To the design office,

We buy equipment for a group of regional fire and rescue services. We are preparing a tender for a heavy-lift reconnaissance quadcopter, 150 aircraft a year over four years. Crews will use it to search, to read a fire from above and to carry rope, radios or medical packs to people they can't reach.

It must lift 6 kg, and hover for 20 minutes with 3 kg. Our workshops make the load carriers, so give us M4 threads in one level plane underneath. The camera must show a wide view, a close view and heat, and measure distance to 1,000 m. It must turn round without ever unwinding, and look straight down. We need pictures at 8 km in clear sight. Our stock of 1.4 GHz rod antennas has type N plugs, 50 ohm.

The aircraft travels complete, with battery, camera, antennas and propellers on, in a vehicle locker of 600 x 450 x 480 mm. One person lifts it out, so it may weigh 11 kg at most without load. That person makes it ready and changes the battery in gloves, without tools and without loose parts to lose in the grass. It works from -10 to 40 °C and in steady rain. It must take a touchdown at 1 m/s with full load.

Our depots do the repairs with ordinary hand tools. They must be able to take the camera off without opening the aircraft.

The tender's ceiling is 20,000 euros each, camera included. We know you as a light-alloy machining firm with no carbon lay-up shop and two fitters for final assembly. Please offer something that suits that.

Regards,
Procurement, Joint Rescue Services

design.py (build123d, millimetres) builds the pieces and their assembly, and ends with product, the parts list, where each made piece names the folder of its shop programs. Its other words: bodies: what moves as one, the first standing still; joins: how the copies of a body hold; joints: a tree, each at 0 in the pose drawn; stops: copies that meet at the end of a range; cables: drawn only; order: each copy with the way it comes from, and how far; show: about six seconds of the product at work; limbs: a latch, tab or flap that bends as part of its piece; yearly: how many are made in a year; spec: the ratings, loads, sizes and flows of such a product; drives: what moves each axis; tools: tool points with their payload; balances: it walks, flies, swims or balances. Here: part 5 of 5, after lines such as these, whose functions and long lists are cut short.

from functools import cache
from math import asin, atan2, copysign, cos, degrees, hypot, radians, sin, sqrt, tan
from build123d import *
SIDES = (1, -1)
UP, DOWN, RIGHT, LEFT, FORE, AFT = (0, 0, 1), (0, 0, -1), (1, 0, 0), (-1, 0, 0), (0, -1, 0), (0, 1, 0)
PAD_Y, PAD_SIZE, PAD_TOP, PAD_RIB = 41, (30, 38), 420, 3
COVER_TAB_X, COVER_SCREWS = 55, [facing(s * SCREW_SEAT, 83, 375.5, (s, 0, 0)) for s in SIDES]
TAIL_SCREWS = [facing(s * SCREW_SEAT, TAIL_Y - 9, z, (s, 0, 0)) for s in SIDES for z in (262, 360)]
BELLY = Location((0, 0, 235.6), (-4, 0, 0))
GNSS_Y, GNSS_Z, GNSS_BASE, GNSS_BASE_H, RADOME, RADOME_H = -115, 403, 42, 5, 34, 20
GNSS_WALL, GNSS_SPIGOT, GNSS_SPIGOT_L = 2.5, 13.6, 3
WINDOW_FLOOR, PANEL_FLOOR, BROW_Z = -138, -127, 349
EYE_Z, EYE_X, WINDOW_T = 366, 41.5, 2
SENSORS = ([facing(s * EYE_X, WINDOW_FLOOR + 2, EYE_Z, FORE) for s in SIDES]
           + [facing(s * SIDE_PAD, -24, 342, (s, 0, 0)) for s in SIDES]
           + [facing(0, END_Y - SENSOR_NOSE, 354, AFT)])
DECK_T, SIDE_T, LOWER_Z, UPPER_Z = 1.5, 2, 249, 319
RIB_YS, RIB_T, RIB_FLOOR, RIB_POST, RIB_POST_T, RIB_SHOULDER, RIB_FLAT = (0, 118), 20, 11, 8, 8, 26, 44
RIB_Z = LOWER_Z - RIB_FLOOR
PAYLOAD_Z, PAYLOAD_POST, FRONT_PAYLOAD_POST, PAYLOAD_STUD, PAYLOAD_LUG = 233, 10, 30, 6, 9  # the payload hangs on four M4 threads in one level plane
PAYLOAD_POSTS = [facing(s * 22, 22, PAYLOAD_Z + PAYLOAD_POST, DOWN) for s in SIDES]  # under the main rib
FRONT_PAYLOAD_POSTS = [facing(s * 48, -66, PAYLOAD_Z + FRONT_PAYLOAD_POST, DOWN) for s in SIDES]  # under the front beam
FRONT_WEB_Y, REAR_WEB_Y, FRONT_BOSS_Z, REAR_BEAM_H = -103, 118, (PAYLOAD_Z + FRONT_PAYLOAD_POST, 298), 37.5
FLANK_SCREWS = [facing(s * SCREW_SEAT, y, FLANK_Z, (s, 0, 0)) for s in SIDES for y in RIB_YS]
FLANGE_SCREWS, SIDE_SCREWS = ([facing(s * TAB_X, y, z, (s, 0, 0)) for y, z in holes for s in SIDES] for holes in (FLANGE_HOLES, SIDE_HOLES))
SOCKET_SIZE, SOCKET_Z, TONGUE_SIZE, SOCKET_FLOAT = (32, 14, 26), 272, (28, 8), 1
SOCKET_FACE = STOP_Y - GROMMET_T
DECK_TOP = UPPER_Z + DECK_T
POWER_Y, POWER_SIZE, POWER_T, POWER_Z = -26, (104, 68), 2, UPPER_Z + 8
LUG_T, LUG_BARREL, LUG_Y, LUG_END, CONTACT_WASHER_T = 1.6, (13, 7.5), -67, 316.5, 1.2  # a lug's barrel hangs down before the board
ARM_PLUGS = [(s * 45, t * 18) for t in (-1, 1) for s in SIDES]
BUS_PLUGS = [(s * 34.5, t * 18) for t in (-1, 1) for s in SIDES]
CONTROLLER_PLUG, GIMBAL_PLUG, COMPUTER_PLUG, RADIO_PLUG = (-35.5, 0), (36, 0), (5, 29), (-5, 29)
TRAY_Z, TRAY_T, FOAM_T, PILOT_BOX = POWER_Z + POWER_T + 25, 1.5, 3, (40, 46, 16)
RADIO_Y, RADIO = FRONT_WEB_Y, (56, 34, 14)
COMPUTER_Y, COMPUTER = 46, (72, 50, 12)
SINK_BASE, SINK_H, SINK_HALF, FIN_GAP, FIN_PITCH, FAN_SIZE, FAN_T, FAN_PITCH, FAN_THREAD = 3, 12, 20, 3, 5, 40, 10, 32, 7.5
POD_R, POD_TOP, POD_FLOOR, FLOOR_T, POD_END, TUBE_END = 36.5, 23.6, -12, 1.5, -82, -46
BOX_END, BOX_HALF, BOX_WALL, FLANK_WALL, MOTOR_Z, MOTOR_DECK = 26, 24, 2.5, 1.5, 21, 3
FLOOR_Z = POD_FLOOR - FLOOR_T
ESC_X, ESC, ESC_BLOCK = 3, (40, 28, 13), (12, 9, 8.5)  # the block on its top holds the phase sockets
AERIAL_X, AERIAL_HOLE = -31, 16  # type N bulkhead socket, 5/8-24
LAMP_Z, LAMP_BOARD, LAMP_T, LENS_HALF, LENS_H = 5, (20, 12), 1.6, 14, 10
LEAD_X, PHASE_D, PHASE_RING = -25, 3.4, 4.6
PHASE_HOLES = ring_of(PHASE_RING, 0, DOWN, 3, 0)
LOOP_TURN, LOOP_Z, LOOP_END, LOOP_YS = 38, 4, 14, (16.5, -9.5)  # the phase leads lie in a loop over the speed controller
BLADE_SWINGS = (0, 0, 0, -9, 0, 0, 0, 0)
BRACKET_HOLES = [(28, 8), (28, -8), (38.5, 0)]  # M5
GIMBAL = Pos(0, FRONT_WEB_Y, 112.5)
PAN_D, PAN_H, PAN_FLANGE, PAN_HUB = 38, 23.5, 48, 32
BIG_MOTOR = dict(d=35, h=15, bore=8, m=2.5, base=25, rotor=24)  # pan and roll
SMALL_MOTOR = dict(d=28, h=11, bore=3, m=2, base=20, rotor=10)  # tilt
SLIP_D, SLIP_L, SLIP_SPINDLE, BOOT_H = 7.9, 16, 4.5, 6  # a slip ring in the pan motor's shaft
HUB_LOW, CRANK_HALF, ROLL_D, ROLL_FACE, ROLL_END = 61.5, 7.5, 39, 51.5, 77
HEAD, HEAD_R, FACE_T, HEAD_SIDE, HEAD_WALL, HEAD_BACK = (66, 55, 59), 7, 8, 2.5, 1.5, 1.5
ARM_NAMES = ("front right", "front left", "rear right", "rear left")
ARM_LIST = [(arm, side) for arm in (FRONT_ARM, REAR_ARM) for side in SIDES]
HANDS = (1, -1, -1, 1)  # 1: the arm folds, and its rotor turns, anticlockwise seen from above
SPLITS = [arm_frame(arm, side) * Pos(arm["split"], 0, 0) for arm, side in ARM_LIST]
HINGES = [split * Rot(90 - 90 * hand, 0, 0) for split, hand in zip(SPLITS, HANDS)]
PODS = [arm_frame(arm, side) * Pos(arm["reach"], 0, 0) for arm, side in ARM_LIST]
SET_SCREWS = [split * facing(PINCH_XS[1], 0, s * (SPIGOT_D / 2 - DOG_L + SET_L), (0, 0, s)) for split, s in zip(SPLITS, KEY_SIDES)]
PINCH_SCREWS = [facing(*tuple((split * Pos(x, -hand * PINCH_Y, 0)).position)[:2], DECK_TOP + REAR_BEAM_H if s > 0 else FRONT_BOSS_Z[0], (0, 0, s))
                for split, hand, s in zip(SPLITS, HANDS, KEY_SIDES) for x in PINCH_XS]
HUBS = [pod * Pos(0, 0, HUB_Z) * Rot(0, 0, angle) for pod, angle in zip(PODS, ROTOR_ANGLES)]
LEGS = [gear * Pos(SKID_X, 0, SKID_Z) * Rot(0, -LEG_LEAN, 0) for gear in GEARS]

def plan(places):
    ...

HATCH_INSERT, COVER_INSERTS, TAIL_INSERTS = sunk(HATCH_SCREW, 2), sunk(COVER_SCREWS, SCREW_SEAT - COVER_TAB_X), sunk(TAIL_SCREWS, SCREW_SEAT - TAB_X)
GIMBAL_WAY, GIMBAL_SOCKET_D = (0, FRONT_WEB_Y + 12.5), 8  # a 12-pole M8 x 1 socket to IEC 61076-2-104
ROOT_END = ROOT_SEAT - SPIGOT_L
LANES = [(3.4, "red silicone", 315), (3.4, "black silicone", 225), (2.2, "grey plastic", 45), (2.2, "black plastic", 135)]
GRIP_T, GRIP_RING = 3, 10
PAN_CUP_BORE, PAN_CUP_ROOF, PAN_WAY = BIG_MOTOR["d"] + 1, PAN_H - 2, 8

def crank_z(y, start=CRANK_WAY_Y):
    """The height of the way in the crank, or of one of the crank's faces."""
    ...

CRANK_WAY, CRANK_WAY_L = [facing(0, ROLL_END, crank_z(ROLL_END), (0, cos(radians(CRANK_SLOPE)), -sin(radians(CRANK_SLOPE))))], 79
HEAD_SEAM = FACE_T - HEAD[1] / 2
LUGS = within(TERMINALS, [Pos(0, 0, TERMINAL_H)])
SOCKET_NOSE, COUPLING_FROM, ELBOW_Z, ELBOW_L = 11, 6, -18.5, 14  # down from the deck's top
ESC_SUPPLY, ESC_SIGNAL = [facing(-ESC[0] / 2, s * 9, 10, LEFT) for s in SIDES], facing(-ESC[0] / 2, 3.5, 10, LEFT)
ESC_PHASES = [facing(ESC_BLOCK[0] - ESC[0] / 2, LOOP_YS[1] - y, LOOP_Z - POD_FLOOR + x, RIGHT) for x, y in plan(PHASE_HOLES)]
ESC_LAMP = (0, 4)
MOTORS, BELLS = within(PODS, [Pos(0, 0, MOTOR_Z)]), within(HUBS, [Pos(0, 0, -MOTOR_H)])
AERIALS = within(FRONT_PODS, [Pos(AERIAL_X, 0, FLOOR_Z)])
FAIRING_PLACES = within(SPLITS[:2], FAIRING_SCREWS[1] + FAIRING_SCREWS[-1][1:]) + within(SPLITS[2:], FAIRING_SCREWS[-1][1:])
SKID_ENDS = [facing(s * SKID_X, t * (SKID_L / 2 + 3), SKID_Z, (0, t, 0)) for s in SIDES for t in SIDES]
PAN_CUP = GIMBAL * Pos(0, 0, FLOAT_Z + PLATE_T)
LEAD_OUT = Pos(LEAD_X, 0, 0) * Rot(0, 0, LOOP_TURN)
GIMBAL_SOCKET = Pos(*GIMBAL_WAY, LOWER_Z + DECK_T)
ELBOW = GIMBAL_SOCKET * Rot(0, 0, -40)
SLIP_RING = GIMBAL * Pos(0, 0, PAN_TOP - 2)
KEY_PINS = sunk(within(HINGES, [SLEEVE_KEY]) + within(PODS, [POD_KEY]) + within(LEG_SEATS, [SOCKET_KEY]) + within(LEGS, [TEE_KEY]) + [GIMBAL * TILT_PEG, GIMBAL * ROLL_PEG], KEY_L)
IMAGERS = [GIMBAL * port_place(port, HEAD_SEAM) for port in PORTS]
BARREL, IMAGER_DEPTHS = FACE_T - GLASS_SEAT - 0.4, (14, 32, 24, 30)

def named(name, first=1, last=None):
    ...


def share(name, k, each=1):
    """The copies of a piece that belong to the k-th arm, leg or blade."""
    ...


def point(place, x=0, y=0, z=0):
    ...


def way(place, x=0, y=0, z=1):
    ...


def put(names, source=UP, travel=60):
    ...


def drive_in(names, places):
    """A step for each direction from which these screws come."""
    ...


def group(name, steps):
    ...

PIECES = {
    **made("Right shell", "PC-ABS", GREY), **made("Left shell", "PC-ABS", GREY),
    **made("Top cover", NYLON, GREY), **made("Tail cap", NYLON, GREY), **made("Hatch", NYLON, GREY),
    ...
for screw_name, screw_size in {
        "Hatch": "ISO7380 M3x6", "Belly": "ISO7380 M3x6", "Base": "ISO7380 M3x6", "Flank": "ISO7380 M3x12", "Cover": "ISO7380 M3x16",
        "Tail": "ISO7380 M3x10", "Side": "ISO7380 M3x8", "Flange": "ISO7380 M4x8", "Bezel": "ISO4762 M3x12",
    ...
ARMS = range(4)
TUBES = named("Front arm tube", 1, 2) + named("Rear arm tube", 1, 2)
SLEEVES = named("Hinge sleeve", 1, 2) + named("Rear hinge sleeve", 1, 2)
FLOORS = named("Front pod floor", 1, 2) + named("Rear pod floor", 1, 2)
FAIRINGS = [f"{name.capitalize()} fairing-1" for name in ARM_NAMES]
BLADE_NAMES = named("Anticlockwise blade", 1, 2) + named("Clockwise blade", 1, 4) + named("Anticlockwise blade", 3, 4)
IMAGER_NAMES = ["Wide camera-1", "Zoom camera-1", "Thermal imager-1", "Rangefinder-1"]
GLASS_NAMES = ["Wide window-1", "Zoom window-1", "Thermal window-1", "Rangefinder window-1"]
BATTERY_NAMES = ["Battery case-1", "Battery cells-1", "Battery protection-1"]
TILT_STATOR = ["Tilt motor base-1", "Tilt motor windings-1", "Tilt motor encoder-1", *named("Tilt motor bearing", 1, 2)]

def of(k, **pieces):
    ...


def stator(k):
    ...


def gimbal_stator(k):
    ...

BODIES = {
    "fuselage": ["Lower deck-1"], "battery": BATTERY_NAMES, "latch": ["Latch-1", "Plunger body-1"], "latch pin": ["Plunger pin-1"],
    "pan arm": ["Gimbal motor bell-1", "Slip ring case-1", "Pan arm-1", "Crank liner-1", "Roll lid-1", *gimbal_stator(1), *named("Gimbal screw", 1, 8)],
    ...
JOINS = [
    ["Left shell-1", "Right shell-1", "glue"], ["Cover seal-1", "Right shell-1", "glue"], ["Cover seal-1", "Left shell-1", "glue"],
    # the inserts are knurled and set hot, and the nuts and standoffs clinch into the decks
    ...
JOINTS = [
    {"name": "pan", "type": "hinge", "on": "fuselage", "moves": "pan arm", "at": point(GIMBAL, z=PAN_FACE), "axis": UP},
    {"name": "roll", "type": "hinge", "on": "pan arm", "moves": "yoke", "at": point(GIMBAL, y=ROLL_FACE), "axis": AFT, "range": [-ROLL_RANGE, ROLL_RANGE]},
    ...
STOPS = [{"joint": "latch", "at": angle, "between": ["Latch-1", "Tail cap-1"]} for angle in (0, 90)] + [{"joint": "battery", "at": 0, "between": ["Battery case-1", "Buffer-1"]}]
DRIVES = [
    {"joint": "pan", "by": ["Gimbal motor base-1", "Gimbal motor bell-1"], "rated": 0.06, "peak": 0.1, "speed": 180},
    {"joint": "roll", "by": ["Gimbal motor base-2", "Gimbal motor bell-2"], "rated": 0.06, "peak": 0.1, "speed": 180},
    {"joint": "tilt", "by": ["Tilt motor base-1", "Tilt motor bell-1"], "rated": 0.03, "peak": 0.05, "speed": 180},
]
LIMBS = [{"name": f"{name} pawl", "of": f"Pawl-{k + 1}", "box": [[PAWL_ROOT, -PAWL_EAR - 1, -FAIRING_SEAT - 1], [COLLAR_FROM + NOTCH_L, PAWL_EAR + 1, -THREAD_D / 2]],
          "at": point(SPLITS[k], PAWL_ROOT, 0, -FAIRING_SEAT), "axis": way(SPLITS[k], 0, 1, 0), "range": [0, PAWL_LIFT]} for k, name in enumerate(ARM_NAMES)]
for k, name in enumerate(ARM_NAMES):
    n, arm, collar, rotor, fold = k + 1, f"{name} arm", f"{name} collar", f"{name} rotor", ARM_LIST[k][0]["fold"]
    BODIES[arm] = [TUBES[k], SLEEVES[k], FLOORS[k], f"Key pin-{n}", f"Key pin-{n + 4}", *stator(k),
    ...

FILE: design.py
def arm_steps(k):
    n, out, up, down = k + 1, way(SPLITS[k], 1, 0, 0), way(SPLITS[k]), way(SPLITS[k], z=-1)
    inward, first = way(SPLITS[k], -1, 0, 0), (0, 3, 6, 7, 8)
    aerial = [put(f"Antenna socket-{n}", down), put(f"Antenna nut-{n}", up)] if k < 2 else []
    return [
        group(f"collar {n}", [put(f"Lock collar-{n}"), put(f"Collar ring-{n}", inward)]),
        group(f"shroud {n}", [put(f"Pod shroud-{n}"), put(f"Lamp lens-{n}", out)]),
        group(f"floor {n}", [put(FLOORS[k]), *aerial, put(f"Speed controller-{n}", up), put(share("Controller screw", k, 2), down)]),
        group(f"pod {n}", [put(f"Pod body-{n}"), put(f"Key pin-{n + 4}", up), put(f"Cable bush-{n}", down), put(f"Lamp board-{n}", out), put(f"@shroud {n}", up),
                           put(share("Roof screw", k, 2), up), put([*stator(k), f"Motor bell-{n}"], up), put(share("Motor screw", k, 4), down)]),
        group(f"sleeve {n}", [put(SLEEVES[k]), put(f"Key pin-{n}", way(HINGES[k])), put(f"Sleeve liner-{n}", out), put(TUBES[k], out)]),
        group(f"arm {n}", [put(f"Arm root-{n}"), put(FAIRINGS[k], inward, 100), *drive_in(named("Fairing screw", first[k] + 1, first[k + 1]), FAIRING_PLACES[first[k]:first[k + 1]]),
                           put(f"@sleeve {n}", out), put(f"Hinge pin-{n}", way(HINGES[k])), put(f"@collar {n}", out, 280), put(f"Pawl-{n}", down), put(f"Pawl screw-{n}", down),
                           put(f"@pod {n}", out), put(f"Pod clamp-{n}", down), put(share("Clamp screw", k, 4), down),
                           # the cables are drawn in from the root, pod ends first, and plugged into the speed controller while its floor hangs 45 below the pod
                           put(f"Cable grip-{n}", inward), put(f"@floor {n}", down), put(of(k, Floor_screw=4, Shroud_screw=2), down)]),
        put(f"@arm {n}", out, 90), put(f"Root screw-{n}", way(SET_SCREWS[k])), put(share("Pinch screw", k, 2), way(PINCH_SCREWS[2 * k]))]


def propeller_steps(k):
    up, washers = way(HUBS[k]), share("Blade washer", k, 4)
    blades = [group(f"blade {j + 1}", [put(f"Blade bush-{j + 1}"), put(BLADE_NAMES[j], up)]) for j in (2 * k, 2 * k + 1)]
    return [*blades, put(f"Hub-{k + 1}", up), put(share("Blade wave washer", k, 2), up), put(washers[::2], up), *[put(f"@{blade['group']}", up) for blade in blades],
            put(washers[1::2], up), put(f"Hub cap-{k + 1}", up), put(of(k, Hub_screw=4, Pivot_screw=2), up)]


def leg_steps(k):
    n, down, ahead = k + 1, way(LEGS[k], z=-1), way(LEGS[k], 0, -1, 0)
    return [put(f"Leg bracket-{n}", DOWN), put(share("Bracket screw", k, len(BRACKET_HOLES)), DOWN),
            group(f"socket {n}", [put(f"Leg socket-{n}"), put(f"Key pin-{n + 8}", way(KEY_PINS[k + 8]))]), put(f"@socket {n}", down), put(share("Socket screw", k, 4), down),
            group(f"leg {n}", [put(f"Tee-{n}"), put(f"Key pin-{n + 10}", way(KEY_PINS[k + 10])), put(f"Skid tube-{n}", FORE, 200),
                               *drive_in(share("Skid cap", k, 2), SKID_ENDS[2 * k:2 * k + 2]), put(f"Leg tube-{n}", way(LEGS[k])), put(share("Tee screw", k, 2), ahead)]),
            put(f"@leg {n}", down), put(share("Leg screw", k, 2), ahead)]


ORDER = [
    group("upper deck", [put("Upper deck-1"), put("Edge trim-1"), put(named("Board standoff", 1, 4), DOWN), put(["Rear beam-1", "Radio-1", "Image computer-1"]),
                         put(named("Frame screw", 5, 8) + named("Module screw", 5, 8), DOWN), put(named("Slide strip", 1, 2), DOWN),
                         put("Heat sink-1"), put(named("Sink screw", 1, 4)), put("Fan-1"), put(named("Fan screw", 1, 2))]),
    group("battery socket", [put("Battery socket-1"), put(named("Socket grommet", 1, 4), FORE)]),
    group("battery stop", [put("Battery stop-1"), put(named("Buffer", 1, 2), AFT), put("@battery socket", FORE), put(named("Float screw", 1, 4), FORE)]),
    group("power board", [put("Power board-1"), put(named("Battery terminal", 1, 2))]),
    group("frame", [put("Lower deck-1"), put(named("Clinch nut", 1, 4)), put("Front beam-1"), put(named("Frame screw", 1, 2), DOWN),
                    put("@battery stop", AFT), put(named("Frame screw", 3, 4), AFT), put(["Rib-1", "Rear rib-1"], DOWN, 90),
                    put(named("Rail", 1, 2)), put(named("Rail screw", 1, 4)), put("@upper deck"), put(named("Frame screw", 9, 14)),
                    put("Side plate-1", RIGHT), put("Side plate-2", LEFT), *drive_in(named("Flange screw", 1, 16) + named("Side screw", 1, 8), FLANGE_SCREWS + SIDE_SCREWS), put("@power board"),
                    put(named("Tray standoff", 1, 4)), *[put(named(name, 1, 2)) for name in ("Cable lug", "Contact washer", "Terminal screw")],
                    put("Tray-1"), put(named("Module screw", 1, 4)), put("Damping pad-1"), put("Flight controller-1")]),
    group("left half", [put("Left shell-1"), put("Insert-1", LEFT), put(named("Insert", 4, 5), way(BELLY, z=-1)), put("Obstacle sensor-4", RIGHT)]),
    put("Right shell-1"), put(named("Insert", 2, 3), way(BELLY, z=-1)), put("Obstacle sensor-3", LEFT), put("@left half", LEFT),
    put("Antenna base-1"), put(named("Base screw", 1, 2), DOWN), put("Satellite antenna-1"),
    put("Belly plate-1", way(BELLY, z=-1)), put(named("Belly screw", 1, 4), way(BELLY, z=-1)),
    {"put": ["@frame"], "path": [[0, 0, 3], [0, 300, 0]]}, *drive_in(named("Flank screw", 1, 4), FLANK_SCREWS), put(named("Payload post", 1, 2) + named("Front payload post", 1, 2), DOWN),
    {"put": ["Gimbal socket-1"], "path": [[0, 0, 30], [0, -70, 0]]}, put("Socket nut-1", DOWN),
    *[step for k in ARMS for step in arm_steps(k)],
    group("nose", [put("Nose bezel-1"), put(["Pilot camera-1", *named("Obstacle sensor", 1, 2), *named("Insert", 12, 13)], AFT), put("Nose window-1", FORE),
                   {"put": ["Nose panel-1"], "path": [[0, -2, 0], [0, 0, 5], [0, -60, 0]]}]),
    put("@nose", FORE), put(named("Bezel screw", 1, 2), AFT, 320),
    group("cover", [put("Top cover-1"), put("Compass-1", DOWN), *drive_in(named("Insert", 6, 7), COVER_INSERTS)]),
    put("Cover seal-1"), {"put": ["@cover"], "path": [[0, 7, 0], [0, 0, 60]]},
    *drive_in(named("Cover screw", 1, 2), COVER_SCREWS), put("Hatch-1", LEFT), put("Hatch screw-1", LEFT),
    *[step for k in (0, 1) for step in leg_steps(k)],
    group("mount", [put("Fixed plate-1"), put(named("Damper", 1, 4), DOWN)]),
    put("Column-1", DOWN), put(named("Column screw", 1, 4), DOWN), put(named("Gimbal post", 1, 4), DOWN), put("@mount", DOWN), put(named("Post screw", 1, 4), DOWN),
    group("face", [put("Head face-1"), put(IMAGER_NAMES, AFT), put(GLASS_NAMES, FORE)]),
    group("case", [put("Head case-1"), put("Gimbal controller-1", FORE), put("Key pin-13", RIGHT)]),
    group("yoke", [put("Yoke-1"), put("Key pin-14", AFT), put("Tilt cap-1", LEFT)]),
    group("gimbal", [put("Pan cup-1"), put([*gimbal_stator(0), "Gimbal motor bell-1"], DOWN), put(named("Pan stator screw", 1, 4)),
                     put(["Slip ring case-1", "Slip ring spindle-1"]), put("Slip ring boot-1"),
                     put("Floating plate-1", DOWN), put(named("Cup screw", 1, 4)), put("Pan arm-1", DOWN), put(named("Gimbal screw", 1, 4), DOWN),
                     put([*gimbal_stator(1), "Gimbal motor bell-2"], FORE), put(named("Gimbal screw", 5, 8), AFT),
                     put("Crank liner-1", way(CRANK_WAY[0]), 80), put("Roll liner-1", FORE), put("Roll lid-1", AFT),
                     put("@yoke", FORE, 80), put(named("Gimbal screw", 9, 12), FORE),
                     {"put": [*TILT_STATOR, "Tilt motor bell-1"], "path": [[20, 0, 0], [0, -80, 0]]}, put(named("Tilt stator screw", 1, 4), LEFT),
                     put("@case", FORE, 80), put(named("Tilt rotor screw", 1, 4), RIGHT), put("Tilt pivot-1", RIGHT),
                     put(["Pivot liner-1", "Bearing cup-1"], RIGHT), put(["Idler inner ring-1", "Idler outer ring-1"], RIGHT),
                     put("Side lid-1", RIGHT), put("Side lid-2", LEFT), put("Yoke lid-1", DOWN), put("@face", FORE), put(named("Head screw", 1, 4), AFT)]),
    # the gimbal's plug is made off once the boot is on its lead; it is screwed home while the gimbal is held 25 below its place
    put("Gimbal plug-1", DOWN), put("@gimbal", DOWN), put(named("Safety pin", 1, 4), UP, 26), put(named("Pin clip", 1, 4), DOWN, 12),
    *[put(of(k, Antenna_plug=1, Antenna_rod=1), way(AERIALS[k], z=-1)) for k in (0, 1)],
    *[step for k in ARMS for step in propeller_steps(k)],
    group("tail", [put("Tail cap-1"), put("Obstacle sensor-5", FORE), *drive_in(named("Insert", 8, 11), TAIL_INSERTS),
                   put("Latch-1", AFT), put(["Plunger body-1", "Plunger pin-1"], AFT), put("Latch screw-1", AFT), put("Latch washer-1", FORE), put("Latch nut-1", FORE)]),
    put(BATTERY_NAMES, AFT, 260), put("@tail", AFT), *drive_in(named("Tail screw", 1, 4), TAIL_SCREWS),
]


def lead(d, finish, *legs):
    """A cable through corners, each rounded to a little over three diameters. A leg is a body and the corners that lie on it."""
    stops = [(body, Vector(*corner)) for body, *corners in legs for corner in corners]
    ways = [(b - a).normalized() for (_, a), (_, b) in zip(stops, stops[1:])]
    through = [(*stops[0], ways[0])]
    for (body, corner), before, after in zip(stops[1:], ways, ways[1:]):
        back = 3.2 * d * tan(radians(before.get_angle(after)) / 2)
        through += [(body, corner - before * back, before), (body, corner + after * back, after)] if back > 1 else [(body, corner, (before + after).normalized())]
    through.append((*stops[-1], ways[-1]))
    return {"d": d, "finish": finish, "through": [[body, [round(v, 2) for v in at], [round(v, 3) for v in heading]] for body, at, heading in through]}


def on(place, *corners):
    return [point(place, *corner) for corner in corners]


def plug(at, z=POWER_Z + POWER_T, dy=0):
    return at[0], POWER_Y + at[1] + dy, z

def along_arm(k, angle):
    """The run of one cable through the grip, in a loose coil up the root's bore, across the fold and along the tube.
    A fold draws 20 mm at most, and the coil gives 24. A second coil in the tube's end gives the 45 by which the pod's floor is lowered."""
    def round_axis(x, d, turn=0):
        return x, d / 2 * cos(radians(angle + turn)), d / 2 * sin(radians(angle + turn))

    coil = [round_axis(ROOT_END + 17 + 10.5 * n, 17.4, 90 * n - 90) for n in range(1, 6)]
    slack = [round_axis(TUBE_END - 20 - 10.5 * (8 - n), 17.4, 90 * n - 45) for n in range(1, 9)]
    return (("fuselage", *on(SPLITS[k], round_axis(ROOT_END - (13 if angle > 180 else 8), GRIP_RING), round_axis(ROOT_END + 12, GRIP_RING), *coil, round_axis(-26, 5))),
            (f"{ARM_NAMES[k]} arm", *on(SPLITS[k], round_axis(25, 5)), *on(PODS[k], round_axis(TUBE_END - 110, 5), *slack, round_axis(TUBE_END - 4, 6))))


def phase_loop(ahead, aside):
    """A phase lead's corners, from its place in the bush: down from the motor, and once round over the speed controller. About 80 of it lie free in the pod."""
    z, (out, back), turn = LOOP_Z + ahead, LOOP_YS, radians(LOOP_TURN)
    bend = LEAD_X + out / tan(turn) - aside * tan(turn / 2)
    return [*on(LEAD_OUT, (ahead, aside, MOTOR_Z + 4.5), (ahead, aside, z)), (bend, out + aside, z), (LOOP_END + aside, out + aside, z), (LOOP_END + aside, back - aside, z)]


def arm_cables(k):
    side, arm, cables, controller = ARM_LIST[k][1], f"{ARM_NAMES[k]} arm", [], Pos(ESC_X, 0, POD_FLOOR)
    for n, (d, finish, angle) in enumerate(LANES[:3]):
        root, tube = along_arm(k, angle)
        socket, dy = ((ARM_PLUGS[k], 3.6), (ARM_PLUGS[k], -3.6), (BUS_PLUGS[k], 0))[n]
        x, ahead, _ = root[1]
        high = 349 - 0.6 * dy * side if k < 2 else 366 - 0.6 * dy
        way_in = [(x, ahead, high)] if k < 2 else [(side * (33 + side * (1.9, -1.9, 1.4)[n] + 2.2 * (n > 1)), 62, high)]
        if n < 2:
            ends = [point(controller * ESC_SUPPLY[n], z=out) for out in (13, -3)]
        else:
            ends = [(-34, 3.5, 2.5), *[point(controller * ESC_SIGNAL, z=out) for out in (6, -3)]]
        cables.append(lead(d, finish, ("fuselage", plug(socket, dy=dy), plug(socket, high, dy), *way_in), root, tube, (arm, *on(PODS[k], *ends))))
    if k < 2:
        d, finish, angle = LANES[3]
        root, tube = along_arm(k, angle)
        x, ahead, _ = root[1]
        cables.append(lead(d, finish, ("fuselage", (x, RADIO_Y + RADIO[1] / 2, 330), (x, ahead, 330)), root, tube,
                           (arm, *on(PODS[k], (AERIAL_X, 0, 2), (AERIAL_X, 0, FLOOR_Z + 9)))))
    for (x, y), socket, finish in zip(plan(PHASE_HOLES), ESC_PHASES, ("yellow silicone", "red silicone", "black silicone")):
        cables.append(lead(PHASE_D, finish, (arm, *on(PODS[k], point(controller * socket, z=-3), *phase_loop(x, y)[::-1]))))
    x, y, high = ESC_X + ESC_LAMP[0], ESC_LAMP[1], 11.5
    lamp = [(x, y, POD_FLOOR + ESC[2] - 3), (x, y, high), (x - 10, y, high), (x - 10, y - 10, high), (LOOP_END, y - 10, high), (BOX_END - 6, 0, LAMP_Z + 1), (BOX_END, 0, LAMP_Z + 1)]
    cables.append(lead(1.4, "white plastic", (arm, *on(PODS[k], *lamp))))
    return cables


def controller_port(x, y, high=384):
    return (x, POWER_Y + y, TRAY_Z + TRAY_T + FOAM_T + PILOT_BOX[2] - 3), (x, POWER_Y + y, high)


def computer_port(x, high):
    return (x, COMPUTER_Y - 22.5, high), (x, COMPUTER_Y - 22.5, DECK_TOP + COMPUTER[2] - 3)


def down_to_gimbal(x, y):
    """Through the upper deck and between the battery's leads to the gimbal's socket."""
    return (4 * x, -77 + y, 338), (x, -77 + y, 310), (x, GIMBAL_WAY[1] + y, 280), point(GIMBAL_SOCKET, x, y, 8)


def battery_lead(lug, side):
    """From the socket's back in a bow, which lets the socket float and the lug lift off."""
    x, back, ahead, low = lug.position.X + side * 2.9, SOCKET_FACE - SOCKET_SIZE[1], LUG_Y - 23.2, 265.5
    corners = [(x, back, low), (x, ahead, low), (x, ahead, LUG_END - 21), (x, LUG_Y, LUG_END - 12.5), (x, LUG_Y, LUG_END)]
    return lead(5.5, "red silicone" if x > 0 else "black silicone", ("fuselage", *corners))


def from_slip_ring(x, y):
    return "pan arm", point(SLIP_RING, x, y, -SLIP_L)


def through_pan_arm(x, y):
    return ("pan arm", *on(GIMBAL, (x, y, crank_z(0) + y), (x, 73 + y, crank_z(73) + y)))


def through_roll(x, z):
    return ("pan arm", *on(GIMBAL, (x, 73 + z, z))), ("yoke", *on(GIMBAL, (x, 45, z)))


HEAD_BOARD_Y = HEAD[1] / 2 - HEAD_BACK - 5

# Supply rails
#   44.4 V, 32 A in hover with 3 kg and 120 A at full thrust: the battery, through its protection, its electronic main switch and the anti-spark socket, over
#     two 10 AWG leads for each pole, crimped in one lug and screwed to a terminal of the power board.
#     The socket sits below the pack's middle, so the pack mates one way up only. An XT60 and two 14 AWG
#     leads in each arm feed its 60 A speed controller with 30 A at most, and three 14 AWG phase leads its motor (32 A at full thrust, 40 A peak).
#   44.4 V behind a 2 A fuse: the image computer, 0.5 A, which feeds the fan with 12 V and the pilot camera with 5 V.
#   44.4 V behind a 1 A fuse: the radio, 0.2 A.
#   12 V, 5 A: a fused converter on the power board, for the gimbal alone, 3.4 A at most: three motors with their drivers and encoders, 2.2 A, and the
#     controller with its four imagers, 1.2 A. Three of the 12 circuits of the gimbal's plug and of the slip ring carry each pole.
#   5 V, 3 A: a second fused converter, for the flight controller, which feeds the satellite antenna, the compass and five obstacle sensors; 1.5 A in all.
# Signals: one CAN bus runs from the flight controller over the power board to the speed controllers, on latching plugs; a second serves only the gimbal.
#   The pack's gauge sends current, charge, cell voltages and temperature over the socket's data pins to the flight controller. Commands reach the flight
#   controller straight from the radio. Each speed controller feeds its lamp.
#   Video runs by Ethernet from the head through the slip ring to the image computer, on to the radio, and by coaxial cable to both rod antennas.
#   Each cable has a small end that passes its way: bullet plugs of 3.5 at a pod, and plugs of 5 x 3 inside the gimbal.
#   Each arm's cables run in a braided sleeve across the fold
# Stop: the battery's main switch cuts all rails; the remote motor stop disarms the speed controllers, which also stop when the bus falls silent.
SOCKET_TOP, SOCKET_MIDDLE = SOCKET_Z + SOCKET_SIZE[2] / 2, SOCKET_FACE - SOCKET_SIZE[1] / 2
GIMBAL_SLACK = [(19, -3.5, 119.5), (5, -19.5, 121), (-14.5, -15, 122), (-20.5, 2, 121), (0, -0.6, 119)]  # a loose turn inside the column
CABLES = [
    *[battery_lead(lug, side) for lug in LUGS for side in SIDES],
    lead(2, "grey plastic", ("fuselage", (0, SOCKET_MIDDLE, SOCKET_TOP), (0, SOCKET_MIDDLE, 300), (0, LUG_Y - 2, 345), (-6, -70, 390), *controller_port(0, -6, 390)[::-1])),
    lead(2, "red plastic", ("fuselage", plug(RADIO_PLUG), plug(RADIO_PLUG, 348), (-15, -62, 348), (-20, RADIO_Y + 12, 348), (-20, RADIO_Y + 12, DECK_TOP + RADIO[2] - 3))),
    lead(2, "grey plastic", ("fuselage", *controller_port(0, 6, 393), (5, -60, 393), (5, -80, 370), (0, RADIO_Y + 12, 355), (0, RADIO_Y + 12, DECK_TOP + RADIO[2] - 3))),
    *[cable for k in ARMS for cable in arm_cables(k)],
    lead(2.4, "grey plastic", ("fuselage", plug(CONTROLLER_PLUG), plug(CONTROLLER_PLUG, 384), *controller_port(-12, -6)[::-1])),
    lead(2.4, "grey plastic", ("fuselage", plug(COMPUTER_PLUG), plug(COMPUTER_PLUG, 345), *computer_port(5, 345))),
    lead(2, "grey plastic", ("fuselage", *controller_port(-12, 18), *computer_port(-15, 384))),
    lead(2, "black plastic", ("fuselage", *controller_port(0, -18), (0, GNSS_Y, 384), (0, GNSS_Y, GNSS_Z - GNSS_SPIGOT_L))),
    lead(2, "black plastic", ("fuselage", *controller_port(0, 18, 388), (0, PAD_Y, 388), (0, PAD_Y, PAD_TOP - 9))),
    *[lead(2, "black plastic", ("fuselage", *controller_port(s * 12, -18), (s * 14, -70, 384), (s * EYE_X, -105, EYE_Z), point(sensor, z=-8))) for s, sensor in zip(SIDES, SENSORS)],
    *[lead(2, "black plastic", ("fuselage", *controller_port(s * 12, 6), (s * 45, -24, 384), point(sensor, z=-16), point(sensor, z=-8))) for s, sensor in zip(SIDES, SENSORS[2:])],
    lead(2, "black plastic", ("fuselage", *controller_port(12, 18, 381), (12, 120, 370), point(SENSORS[4], z=-30), point(SENSORS[4], z=-8))),
    lead(2, "black plastic", ("fuselage", (0, WINDOW_FLOOR + 16, EYE_Z), (0, -100, EYE_Z), (-29, -70, 362), (-29, 5, 362), *computer_port(-25, 362))),
    lead(2.6, "blue plastic", ("fuselage", (20, RADIO_Y + 12, DECK_TOP + RADIO[2] - 3), (20, RADIO_Y + 12, 362), (30, -65, 362), (30, 5, 362), *computer_port(15, 362))),
    lead(1.4, "red plastic", ("fuselage", (10, COMPUTER_Y - 18, DECK_TOP + COMPUTER[2] + SINK_H + FAN_T), (10, COMPUTER_Y - 18, 366), *computer_port(-5, 366))),
    lead(2, "black plastic", ("fuselage", plug(GIMBAL_PLUG), plug(GIMBAL_PLUG, 344), (29, -62, 344), *down_to_gimbal(1, 0))),
    lead(1.6, "black plastic", ("fuselage", *computer_port(25, 357.5)[::-1], (31, 5, 357.5), (31, -62, 357.5), *down_to_gimbal(-0.1, 1.4))),
    lead(1.4, "black plastic", ("fuselage", *controller_port(12, -6, 389), (9, -66, 389), *down_to_gimbal(-1, -0.4))),
    lead(2.6, "black plastic", ("fuselage", point(ELBOW, ELBOW_L, 0, ELBOW_Z), *on(GIMBAL, *GIMBAL_SLACK), point(SLIP_RING, 0, -0.6, BOOT_H))),
    lead(1.2, "black plastic", ("fuselage", point(SLIP_RING, 0, 1.6, BOOT_H), *on(PAN_CUP, (0, 1.6, PAN_H + 10), (0, 9.5, PAN_H + 10), (0, 9.5, PAN_CUP_ROOF)))),
    lead(1.8, "black plastic", from_slip_ring(0, 1.1), through_pan_arm(0, 1.1), *through_roll(0, 1),
         ("yoke", *on(GIMBAL, (33, 45, 1), (41.5, 36, -4), (41.9, 21, -3.5), (43.8, 11, 1), (43.8, 0, 0))), ("head", *on(GIMBAL, (28, 0, 0), (24, 12, 0), (14, 13, 0), (14, HEAD_BOARD_Y, 0)))),
    lead(1.4, "black plastic", from_slip_ring(-1, -0.6), through_pan_arm(-1, -0.6), *through_roll(-0.8, -0.8),
         ("yoke", *on(GIMBAL, (-33, 45, -0.8), (-41.5, 36, -4), (-42, 22, -4), (-42.6, SMALL_MOTOR["d"] / 2, 0)))),
    lead(1.4, "black plastic", from_slip_ring(1, -0.6), through_pan_arm(1, -0.6), ("pan arm", *on(GIMBAL, (1.5, 73, 3.6), (1.5, ROLL_FACE + BIG_MOTOR["h"], 3.6)))),
    *[lead(1, "#b8742a plastic", ("head", point(imager, z=-depth), point(imager, z=HEAD_SEAM - HEAD_BOARD_Y))) for imager, depth in zip(IMAGERS, IMAGER_DEPTHS)],
]


def spin(turns):
    return {f"{name} rotor": hand * 360 * turns for name, hand in zip(ARM_NAMES, HANDS)}


# the middle of the four threads, as far forward as a sling clears the gimbal: 5 behind the rotors' centre. With 6 kg the rear rotors carry 54 % of the weight, 41 N each
PAYLOAD_AT = [0, (PAYLOAD_POSTS[0].position.Y + FRONT_PAYLOAD_POSTS[0].position.Y) / 2, PAYLOAD_Z]
product = {
    "name": "Heavy-lift reconnaissance quadcopter",
    "yearly": 150,
    "pieces": PIECES, "bodies": BODIES, "joins": JOINS, "joints": JOINTS, "stops": STOPS, "drives": DRIVES, "cables": CABLES, "order": ORDER,
    "limbs": LIMBS,
    "balances": True,
    "tools": [{"on": "Payload post-1", "at": PAYLOAD_AT, "payload_kg": 6}],
    "show": [{"move": {**spin(1), "front left blade 2": -BLADE_SWINGS[3]}, "seconds": 1},
             {"move": {**spin(4), "pan": 130, "tilt": 40}, "seconds": 1.5, "steady": True},
             {"move": {**spin(7), "pan": -130, "tilt": 90, "roll": 30}, "seconds": 1.5, "steady": True},
             {"move": {**spin(9), "pan": -30, "tilt": -25, "roll": -30}, "seconds": 1, "steady": True},
             {"move": {**spin(11), "pan": 0, "tilt": 0, "roll": 0}, "seconds": 1, "steady": True}],
    "spec": {"grams": 8400, "volts": 44.4,
             "loads": [{"on": f"Motor base-{k + 1}", "newtons": 70, "way": way(MOTORS[k]), "at": point(MOTORS[k])} for k in (0, 2)]  # a rotor's greatest thrust
             + [{"on": name, "newtons": newtons, "way": DOWN, "at": [0, y, z]}  # the payload may hang on either pair of posts; the rear rib takes the battery
                for name, newtons, y, z in (("Rib-1", 60, RIB_YS[0], RIB_Z), ("Front beam-1", 60, FRONT_WEB_Y, LOWER_Z + DECK_T), ("Rear rib-1", 30, RIB_YS[1], LOWER_Z))]},
}
